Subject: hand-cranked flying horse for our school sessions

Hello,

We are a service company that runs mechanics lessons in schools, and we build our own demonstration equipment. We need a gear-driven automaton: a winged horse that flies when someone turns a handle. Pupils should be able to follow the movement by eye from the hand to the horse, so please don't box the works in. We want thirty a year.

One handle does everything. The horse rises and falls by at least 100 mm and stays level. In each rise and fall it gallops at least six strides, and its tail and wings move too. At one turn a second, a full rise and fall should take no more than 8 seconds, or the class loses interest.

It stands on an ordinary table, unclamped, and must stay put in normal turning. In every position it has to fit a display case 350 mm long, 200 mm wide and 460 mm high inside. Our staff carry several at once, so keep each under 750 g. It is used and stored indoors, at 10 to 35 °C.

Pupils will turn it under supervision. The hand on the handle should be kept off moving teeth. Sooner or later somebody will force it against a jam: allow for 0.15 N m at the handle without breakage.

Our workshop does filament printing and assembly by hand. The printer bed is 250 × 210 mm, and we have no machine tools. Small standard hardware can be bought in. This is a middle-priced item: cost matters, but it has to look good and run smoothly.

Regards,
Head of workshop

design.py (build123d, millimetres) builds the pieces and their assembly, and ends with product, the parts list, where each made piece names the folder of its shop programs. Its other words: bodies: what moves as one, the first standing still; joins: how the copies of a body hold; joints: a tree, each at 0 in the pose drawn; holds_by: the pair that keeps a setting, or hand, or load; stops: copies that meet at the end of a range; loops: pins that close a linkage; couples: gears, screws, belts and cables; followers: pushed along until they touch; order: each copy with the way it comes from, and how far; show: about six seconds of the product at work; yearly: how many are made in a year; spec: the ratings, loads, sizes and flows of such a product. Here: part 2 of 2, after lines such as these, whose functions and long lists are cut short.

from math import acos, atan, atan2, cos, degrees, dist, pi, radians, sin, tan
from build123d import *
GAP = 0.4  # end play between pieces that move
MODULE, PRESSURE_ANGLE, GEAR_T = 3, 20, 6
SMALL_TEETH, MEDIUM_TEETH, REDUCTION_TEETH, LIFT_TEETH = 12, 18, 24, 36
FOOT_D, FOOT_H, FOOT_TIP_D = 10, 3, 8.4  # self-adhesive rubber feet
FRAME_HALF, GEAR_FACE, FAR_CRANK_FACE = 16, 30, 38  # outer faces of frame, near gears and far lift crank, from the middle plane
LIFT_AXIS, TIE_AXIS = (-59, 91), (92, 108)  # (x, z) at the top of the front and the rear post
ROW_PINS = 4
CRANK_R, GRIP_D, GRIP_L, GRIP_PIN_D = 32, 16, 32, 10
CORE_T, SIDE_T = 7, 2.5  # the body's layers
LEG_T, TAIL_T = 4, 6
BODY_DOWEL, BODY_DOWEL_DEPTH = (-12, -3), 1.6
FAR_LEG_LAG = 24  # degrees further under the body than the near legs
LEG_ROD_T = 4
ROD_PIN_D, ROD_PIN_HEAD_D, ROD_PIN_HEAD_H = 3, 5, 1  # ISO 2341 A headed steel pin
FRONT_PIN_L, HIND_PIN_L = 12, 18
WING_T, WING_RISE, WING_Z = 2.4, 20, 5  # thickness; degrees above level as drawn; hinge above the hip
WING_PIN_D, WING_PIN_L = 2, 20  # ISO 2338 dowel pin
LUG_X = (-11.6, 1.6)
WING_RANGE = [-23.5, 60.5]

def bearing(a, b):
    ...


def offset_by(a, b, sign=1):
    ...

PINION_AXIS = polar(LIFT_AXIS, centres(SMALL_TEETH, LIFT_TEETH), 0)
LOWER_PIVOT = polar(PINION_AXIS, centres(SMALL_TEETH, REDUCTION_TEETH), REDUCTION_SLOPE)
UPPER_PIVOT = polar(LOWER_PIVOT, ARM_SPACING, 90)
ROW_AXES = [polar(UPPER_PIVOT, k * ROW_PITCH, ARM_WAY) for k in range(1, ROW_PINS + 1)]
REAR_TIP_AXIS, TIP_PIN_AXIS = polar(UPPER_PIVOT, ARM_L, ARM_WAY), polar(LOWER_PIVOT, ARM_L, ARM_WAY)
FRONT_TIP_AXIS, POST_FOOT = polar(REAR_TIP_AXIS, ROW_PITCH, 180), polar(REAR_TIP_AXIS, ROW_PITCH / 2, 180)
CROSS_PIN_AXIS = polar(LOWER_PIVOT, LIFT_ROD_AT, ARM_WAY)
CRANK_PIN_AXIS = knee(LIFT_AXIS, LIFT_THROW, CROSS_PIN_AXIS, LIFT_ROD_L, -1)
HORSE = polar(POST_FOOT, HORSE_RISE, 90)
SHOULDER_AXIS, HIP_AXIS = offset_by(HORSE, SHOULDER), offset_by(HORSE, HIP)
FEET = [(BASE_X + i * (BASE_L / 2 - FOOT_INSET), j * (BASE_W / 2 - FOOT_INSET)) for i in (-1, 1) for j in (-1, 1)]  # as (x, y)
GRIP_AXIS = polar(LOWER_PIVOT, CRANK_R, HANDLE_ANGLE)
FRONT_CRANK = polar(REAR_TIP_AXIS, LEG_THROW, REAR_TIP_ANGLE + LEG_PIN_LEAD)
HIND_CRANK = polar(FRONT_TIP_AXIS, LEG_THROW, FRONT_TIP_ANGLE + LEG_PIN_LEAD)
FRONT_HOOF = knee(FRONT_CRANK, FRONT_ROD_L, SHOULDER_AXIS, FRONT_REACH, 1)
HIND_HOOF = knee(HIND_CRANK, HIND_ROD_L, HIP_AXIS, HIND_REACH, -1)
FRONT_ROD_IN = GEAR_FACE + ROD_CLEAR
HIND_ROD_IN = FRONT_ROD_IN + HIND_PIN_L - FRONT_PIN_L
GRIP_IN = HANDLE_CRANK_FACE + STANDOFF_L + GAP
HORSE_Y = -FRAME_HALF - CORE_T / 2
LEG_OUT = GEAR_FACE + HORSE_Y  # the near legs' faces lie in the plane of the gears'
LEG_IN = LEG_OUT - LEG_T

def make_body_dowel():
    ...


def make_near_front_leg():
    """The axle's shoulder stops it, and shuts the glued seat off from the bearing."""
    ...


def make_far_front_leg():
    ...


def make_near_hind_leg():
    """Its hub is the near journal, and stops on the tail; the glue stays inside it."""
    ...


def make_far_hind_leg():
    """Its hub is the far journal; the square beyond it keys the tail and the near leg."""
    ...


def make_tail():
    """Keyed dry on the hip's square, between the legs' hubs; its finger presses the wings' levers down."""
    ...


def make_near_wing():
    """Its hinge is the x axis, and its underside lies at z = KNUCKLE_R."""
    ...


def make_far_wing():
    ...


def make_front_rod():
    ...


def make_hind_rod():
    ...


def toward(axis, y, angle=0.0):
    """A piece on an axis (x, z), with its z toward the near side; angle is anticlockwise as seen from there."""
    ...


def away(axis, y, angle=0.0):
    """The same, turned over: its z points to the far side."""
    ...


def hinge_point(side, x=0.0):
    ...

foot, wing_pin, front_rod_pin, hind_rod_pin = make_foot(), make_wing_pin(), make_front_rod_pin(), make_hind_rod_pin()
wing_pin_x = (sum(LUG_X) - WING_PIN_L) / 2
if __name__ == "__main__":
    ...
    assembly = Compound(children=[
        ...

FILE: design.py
        away(offset_by(HORSE, BODY_DOWEL), HORSE_Y - CORE_T / 2 - BODY_DOWEL_DEPTH + GAP / 2) * make_body_dowel(),  # Body dowel-1
        toward(SHOULDER_AXIS, HORSE_Y - LEG_IN) * make_near_front_leg(),  # Near front leg-1
        toward(SHOULDER_AXIS, HORSE_Y + LEG_OUT, FAR_LEG_LAG) * make_far_front_leg(),  # Far front leg-1
        toward(HIP_AXIS, HORSE_Y - LEG_IN) * make_near_hind_leg(),  # Near hind leg-1
        toward(HIP_AXIS, HORSE_Y + LEG_OUT, -FAR_LEG_LAG) * make_far_hind_leg(),  # Far hind leg-1
        toward(HIP_AXIS, HORSE_Y + TAIL_T / 2) * make_tail(),  # Tail-1
        Pos(*hinge_point(-1)) * Rot(180 - WING_RISE, 0, 0) * make_near_wing(),  # Near wing-1
        Pos(*hinge_point(1)) * Rot(WING_RISE, 0, 0) * make_far_wing(),  # Far wing-1
        *[Pos(*hinge_point(side, wing_pin_x)) * Rot(0, 90, 0) * wing_pin for side in (-1, 1)],  # Wing pin
        away(FRONT_CRANK, -FRONT_ROD_IN - LEG_ROD_T, bearing(FRONT_CRANK, FRONT_HOOF)) * make_front_rod(),  # Front rod-1
        away(HIND_CRANK, -HIND_ROD_IN - LEG_ROD_T, bearing(HIND_CRANK, HIND_HOOF)) * make_hind_rod(),  # Hind rod-1
        *[away(axis, -FRONT_ROD_IN - LEG_ROD_T - GAP) * front_rod_pin for axis in (FRONT_CRANK, FRONT_HOOF)],  # Front rod pin
        *[away(axis, -HIND_ROD_IN - LEG_ROD_T - GAP) * hind_rod_pin for axis in (HIND_CRANK, HIND_HOOF)],  # Hind rod pin
    ])


def copies(name, *numbers):
    return [f"{name}-{n}" for n in numbers or (1,)]


def point(axis, y=0.0):
    return [axis[0], y, axis[1]]


def hinge(name, on, moves, axis, y):
    return {"name": name, "type": "hinge", "on": on, "moves": moves, "at": point(axis, y), "axis": [0, 1, 0]}


def glued(first, *others):
    return [[first, other, "glue"] for other in others]


def put(names, way, travel):
    return {"put": [names] if isinstance(names, str) else names, "from": way, "travel": travel}


NEAR, FAR, ABOVE, BELOW, AHEAD, BEHIND = [0, -1, 0], [0, 1, 0], [0, 0, 1], [0, 0, -1], [-1, 0, 0], [1, 0, 0]
GEAR_Y = GEAR_T / 2 - GEAR_FACE
ROW = range(1, ROW_PINS + 1)
FOOT_COPIES = copies("Foot", *range(1, len(FEET) + 1))
TURNS_A_LIFT = REDUCTION_TEETH * LIFT_TEETH / SMALL_TEETH**2
COLOURS = {
    "#141416 plastic": ["Base", "Frame plate", "Tie spacer", "Shaft cap", "Gear cap", "Pin cap", "Crank collar", "Handle pinion", "Lift pinion", "Reduction gear", "Medium gear", "Lift gear", "Far lift crank", "Pivot gear", "Row gear", "Tip gear",
                        "Handle crank", "Grip", "Near lift rod", "Far lift rod", "Lower bar", "Upper bar", "Near tip plate", "Far tip plate", "Eye pin"],
    "#a9a6a3 plastic": ["Tie pin", "Pinion shaft", "Handle shaft", "Lift shaft", "Grip pin", "Crank pin", "Cross pin", "Bar dowel", "Pivot shaft", "Row pin", "Tip pin", "Tip shaft", "Post"],
    "white plastic": ["Body core", "Near body side", "Far body side", "Body dowel", "Near front leg", "Far front leg", "Near hind leg", "Far hind leg", "Tail", "Near wing", "Far wing"],
    "#a5744d plastic": ["Front rod", "Hind rod"],
}

# The drive, with no motor or cable: the handle's shaft turns the lift crank through 12:24 and 12:36, six turns a lift,
# and the row through 18:12, nine strides a lift. The tip gears swing the legs; the tail rides on the hind legs' axle, and its
# finger lifts the wings, which their weight brings down again.
product = {
    "name": "Gear-driven flying horse automaton",
    "yearly": 30,
    "pieces": {
        **{name: {"folder": name.lower().replace(" ", "_"), "material": "PLA", "finish": colour} for colour, names in COLOURS.items() for name in names},
        "Wing pin": {"bought": f"ISO2338 {WING_PIN_D}x{WING_PIN_L}"},
        **{name: {"bought": f"headed pin ISO2341 A {ROD_PIN_D} x {length}", "material": "steel", "finish": "#a5744d paint"}  # the heads are painted to match the rods
           for name, length in (("Front rod pin", FRONT_PIN_L), ("Hind rod pin", HIND_PIN_L))},
        "Foot": {"bought": f"FOOT {FOOT_D}x{FOOT_H}"},
    },
    "bodies": {
        "frame": ["Base-1", *FOOT_COPIES, *copies("Frame plate", 1, 2), "Tie spacer-1", "Tie pin-1", *copies("Shaft cap", 1, 2)],
        "crank": ["Handle shaft-1", "Handle crank-1", "Handle pinion-1", "Medium gear-1", *copies("Shaft cap", 4, 5), "Grip pin-1", "Gear cap-6"],
        "grip": ["Grip-1"],
        "pinion shaft": ["Pinion shaft-1", "Reduction gear-1", "Lift pinion-1", "Shaft cap-3"],
        "lift crank": ["Lift shaft-1", "Lift gear-1", "Far lift crank-1", *copies("Crank pin", 1, 2), *copies("Crank collar", 1, 2)],
        "lift rods": ["Near lift rod-1", "Far lift rod-1", "Cross pin-1"],
        "lower arm": [*copies("Lower bar", 1, 2), *copies("Bar dowel", 1, 2)],
        "upper arm": [*copies("Upper bar", 1, 2), *copies("Row pin", *ROW), *copies("Gear cap", *ROW)],
        "pivot gear": ["Pivot shaft-1", "Pivot gear-1", "Gear cap-5"],
        **{f"row gear {k}": [f"Row gear-{k}"] for k in ROW},
        "horse": ["Near tip plate-1", "Far tip plate-1", "Post-1", "Tip pin-1", "Pin cap-1",
                  "Body core-1", "Near body side-1", "Far body side-1", "Eye pin-1", "Body dowel-1"],
        "rear tip gear": ["Tip gear-1", "Tip shaft-1", "Pin cap-2", "Front rod pin-1"],
        "front tip gear": ["Tip gear-2", "Tip shaft-2", "Pin cap-3", "Hind rod pin-1"],
        "front rod": ["Front rod-1"],
        "hind rod": ["Hind rod-1"],
        "front legs": ["Far front leg-1", "Near front leg-1", "Front rod pin-2"],
        "hind legs": ["Far hind leg-1", "Near hind leg-1", "Tail-1", "Hind rod pin-2"],
        "near wing": ["Near wing-1", "Wing pin-1"],
        "far wing": ["Far wing-1", "Wing pin-2"],
    },
    "joins": [
        *glued("Base-1", *copies("Frame plate", 1, 2), *FOOT_COPIES),
        *glued("Tie pin-1", *copies("Frame plate", 1, 2), "Tie spacer-1", *copies("Shaft cap", 1, 2)),
        *glued("Pivot shaft-1", "Pivot gear-1", "Gear cap-5"),
        *glued("Handle shaft-1", "Handle crank-1", "Handle pinion-1", "Medium gear-1", *copies("Shaft cap", 4, 5)),
        *glued("Grip pin-1", "Handle crank-1", "Gear cap-6"),
        *glued("Pinion shaft-1", "Reduction gear-1", "Lift pinion-1", "Shaft cap-3"),
        *glued("Lift shaft-1", "Lift gear-1", "Far lift crank-1"),
        *glued("Crank pin-1", "Lift gear-1", "Crank collar-1"),
        *glued("Crank pin-2", "Far lift crank-1", "Crank collar-2"),
        *glued("Cross pin-1", "Near lift rod-1", "Far lift rod-1"),
        *glued("Lower bar-1", "Lower bar-2"),  # at the ribs only; the bosses with running bores stay dry
        *[join for k in (1, 2) for join in glued(f"Bar dowel-{k}", *copies("Lower bar", 1, 2))],
        *glued("Upper bar-1", "Upper bar-2"),  # at the row pins' bosses only
        *[join for k in ROW for join in glued(f"Row pin-{k}", "Upper bar-2", f"Gear cap-{k}")],  # pushed in dry, and glued at the head
        *glued("Post-1", "Near tip plate-1", "Far tip plate-1", "Body core-1"),
        *glued("Tip pin-1", "Far tip plate-1", "Pin cap-1"),  # likewise
        *glued("Tip gear-1", "Tip shaft-1", "Front rod pin-1"),
        *glued("Tip gear-2", "Tip shaft-2", "Hind rod pin-1"),
        *glued("Tip shaft-1", "Pin cap-2"),
        *glued("Tip shaft-2", "Pin cap-3"),
        *glued("Body core-1", "Near body side-1", "Far body side-1", "Eye pin-1", "Body dowel-1"),
        *glued("Near wing-1", "Wing pin-1"),  # pushed in dry, and glued at the knuckles' outer ends; it turns in the body's lug
        *glued("Far wing-1", "Wing pin-2"),
        *glued("Near front leg-1", "Far front leg-1", "Front rod pin-2"),
        *glued("Near hind leg-1", "Far hind leg-1", "Hind rod pin-2"),
    ],
    "joints": [
        {**hinge("crank", "frame", "crank", LOWER_PIVOT, 0), "holds_by": "hand"},  # there is no brake: let go, the arm may sink to its lowest place
        hinge("grip", "crank", "grip", GRIP_AXIS, GRIP_IN + GRIP_L / 2),
        hinge("pinion shaft", "frame", "pinion shaft", PINION_AXIS, 0),
        hinge("lift crank", "frame", "lift crank", LIFT_AXIS, 0),
        hinge("lift rods", "lift crank", "lift rods", CRANK_PIN_AXIS, 0),
        hinge("lower arm", "frame", "lower arm", LOWER_PIVOT, 0),  # it rides on the handle's turning shaft, which the frame carries
        hinge("pivot gear", "frame", "pivot gear", UPPER_PIVOT, 0),
        hinge("upper arm", "pivot gear", "upper arm", UPPER_PIVOT, 0),  # the upper bars hang on the pivot gear's turning shaft
        *[hinge(f"row gear {k}", "upper arm", f"row gear {k}", axis, GEAR_Y) for k, axis in zip(ROW, ROW_AXES)],
        hinge("rear tip gear", "upper arm", "rear tip gear", REAR_TIP_AXIS, 0),
        hinge("tip link", "rear tip gear", "horse", REAR_TIP_AXIS, 0),  # and the tip link on the rear tip gear's
        hinge("front tip gear", "horse", "front tip gear", FRONT_TIP_AXIS, 0),
        hinge("front rod", "rear tip gear", "front rod", FRONT_CRANK, -FRONT_ROD_IN - LEG_ROD_T / 2),
        hinge("hind rod", "front tip gear", "hind rod", HIND_CRANK, -HIND_ROD_IN - LEG_ROD_T / 2),
        hinge("shoulder", "horse", "front legs", SHOULDER_AXIS, HORSE_Y),
        hinge("hip", "horse", "hind legs", HIP_AXIS, HORSE_Y),
        *[{"name": wing, "type": "hinge", "on": "horse", "moves": wing, "at": hinge_point(side, sum(LUG_X) / 2), "axis": [-side, 0, 0], "range": WING_RANGE} for wing, side in (("near wing", -1), ("far wing", 1))],
    ],
    "stops": [{"joint": f"{side.lower()} wing", "at": end, "between": [f"{side} wing-1", f"{side} body side-1"]} for side in ("Near", "Far") for end in WING_RANGE],
    "loops": [
        {"between": ["lift rods", "lower arm"], "at": point(CROSS_PIN_AXIS), "axis": FAR},
        {"between": ["lower arm", "horse"], "at": point(TIP_PIN_AXIS), "axis": FAR},
        {"between": ["front rod", "front legs"], "at": point(FRONT_HOOF, -FRONT_ROD_IN - LEG_ROD_T / 2), "axis": FAR},
        {"between": ["hind rod", "hind legs"], "at": point(HIND_HOOF, -HIND_ROD_IN - LEG_ROD_T / 2), "axis": FAR},
    ],
    "couples": [
        {"follows": "pinion shaft", "drive": "crank", "ratio": -SMALL_TEETH / REDUCTION_TEETH, "between": ["Reduction gear-1", "Handle pinion-1"]},
        {"follows": "lift crank", "drive": "pinion shaft", "ratio": -SMALL_TEETH / LIFT_TEETH, "between": ["Lift gear-1", "Lift pinion-1"]},
        {"follows": "pivot gear", "drive": "crank", "ratio": -MEDIUM_TEETH / SMALL_TEETH, "between": ["Pivot gear-1", "Medium gear-1"]},
        {"follows": "row gear 1", "drive": "upper arm", "ratio": 1, "between": ["Row gear-1", "Pivot gear-1"]},
        *[{"follows": f"row gear {k}", "drive": f"row gear {k - 1}", "ratio": -1, "between": copies("Row gear", k, k - 1)} for k in ROW[1:]],
        {"follows": "rear tip gear", "drive": f"row gear {ROW_PINS}", "ratio": -1, "between": ["Tip gear-1", f"Row gear-{ROW_PINS}"]},
        {"follows": "front tip gear", "drive": "tip link", "ratio": 1, "between": ["Tip gear-2", "Tip gear-1"]},
    ],
    "followers": [
        {"joint": "near wing", "between": ["Near wing-1", "Tail-1"], "toward": 1},
        {"joint": "far wing", "between": ["Far wing-1", "Tail-1"], "toward": 1},
    ],
    # One end of each shaft is glued aside, and sets before it goes through its bearings. The hub on the other end is
    # pushed home dry on its shoulder, and glued at its outer mouth.
    "order": [
        {"put": ["Base-1"]},
        put(FOOT_COPIES, BELOW, 10),
        put(copies("Frame plate", 1, 2), ABOVE, 20),
        put("Tie spacer-1", ABOVE, 30),
        {"group": "tie", "steps": [{"put": ["Shaft cap-1"]}, put("Tie pin-1", FAR, 10)]},
        put("@tie", NEAR, 45),
        put("Shaft cap-2", FAR, 10),
        {"group": "pinion shaft", "steps": [{"put": ["Pinion shaft-1"]}, put("Reduction gear-1", FAR, 15)]},
        put("@pinion shaft", FAR, 55),
        put("Lift pinion-1", NEAR, 25),
        put("Shaft cap-3", NEAR, 10),
        {"group": "upper arm", "steps": [{"put": ["Upper bar-2"]}, put(copies("Row pin", *ROW), FAR, 50), put("Upper bar-1", NEAR, 40)]},  # the pins set the bars' bores in line
        put("@upper arm", ABOVE, 30),
        put("Pivot shaft-1", FAR, 55),
        put("Pivot gear-1", NEAR, 25),
        {"group": "lower arm", "steps": [{"put": ["Lower bar-2"]}, put(copies("Bar dowel", 1, 2), NEAR, 10), put("Lower bar-1", NEAR, 10)]},
        put("@lower arm", AHEAD, 60),
        {"group": "handle", "steps": [
            {"put": ["Handle shaft-1"]},
            put("Handle pinion-1", FAR, 25),
            put("Handle crank-1", FAR, 15),
            put("Shaft cap-5", FAR, 10),
            put("Grip pin-1", FAR, 10),
            put("Grip-1", FAR, 40),
            put("Gear cap-6", FAR, 10)]},
        put("@handle", FAR, 60),
        put("Medium gear-1", NEAR, 25),
        put("Shaft cap-4", NEAR, 10),
        {"group": "tip link", "steps": [{"put": ["Post-1"]}, put("Near tip plate-1", FAR, 40), put("Far tip plate-1", FAR, 10)]},
        put("@tip link", AHEAD, 30),
        put("Tip pin-1", FAR, 45),
        put("Pin cap-1", NEAR, 10),
        {"group": "far lift crank", "steps": [{"put": ["Far lift crank-1"]}, put("Crank pin-2", NEAR, 20), put("Lift shaft-1", NEAR, 25)]},
        put("@far lift crank", FAR, 55),
        {"group": "lift gear", "steps": [{"put": ["Lift gear-1"]}, put("Crank pin-1", FAR, 20)]},
        put("@lift gear", NEAR, 20),
        {"group": "far lift rod", "steps": [{"put": ["Far lift rod-1"]}, put("Cross pin-1", NEAR, 40)]},
        put("@far lift rod", FAR, 60),
        put("Near lift rod-1", NEAR, 35),
        put("Crank collar-1", NEAR, 10),
        put("Crank collar-2", FAR, 10),
        *[put(f"Row gear-{k}", NEAR, 25) for k in ROW],
        put(copies("Gear cap", *range(1, ROW_PINS + 2)), NEAR, 10),
        *[step for k in (1, 2) for step in (
            {"group": f"tip gear {k}", "steps": [{"put": [f"Tip gear-{k}"]}, put(f"Tip shaft-{k}", FAR, 20)]},
            put(f"@tip gear {k}", NEAR, 45))],  # meshed with their pins' seats mirrored
        put(copies("Pin cap", 2, 3), FAR, 10),
        {"group": "horse", "steps": [
            {"put": ["Near body side-1"]},
            put(["Eye pin-1", "Body dowel-1"], FAR, 10),
            put("Body core-1", FAR, 20),
            put("Far body side-1", FAR, 15),
            put("Tail-1", BEHIND, 30),  # once the body's glue has set
            put("Far hind leg-1", FAR, 25),
            put("Near hind leg-1", NEAR, 15),
            put("Near wing-1", NEAR, 15),
            put("Far wing-1", FAR, 15),
            put(copies("Wing pin", 1, 2), AHEAD, 50),
            put("Far front leg-1", FAR, 25),
            put("Near front leg-1", NEAR, 10)]},
        put("@horse", ABOVE, 30),
        put("Front rod-1", NEAR, 10),
        put(copies("Front rod pin", 1, 2), NEAR, 15),
        put("Hind rod-1", NEAR, 15),
        put(copies("Hind rod pin", 1, 2), NEAR, 20),
    ],
    "show": [{"move": {"crank": 360 * TURNS_A_LIFT}, "seconds": 6, "steady": True}],
    "spec": {
        "grams": 580,
        "size": [295, None, 346],
        "work": [{"drive": "crank", "by": "finger", "out": "hip", "travel": 25, "newtons": 3}],  # degrees and N mm, which lift legs, tail and wings
        "loads": [{"joint": "crank", "newton_metres": 0.15}],
    },
}
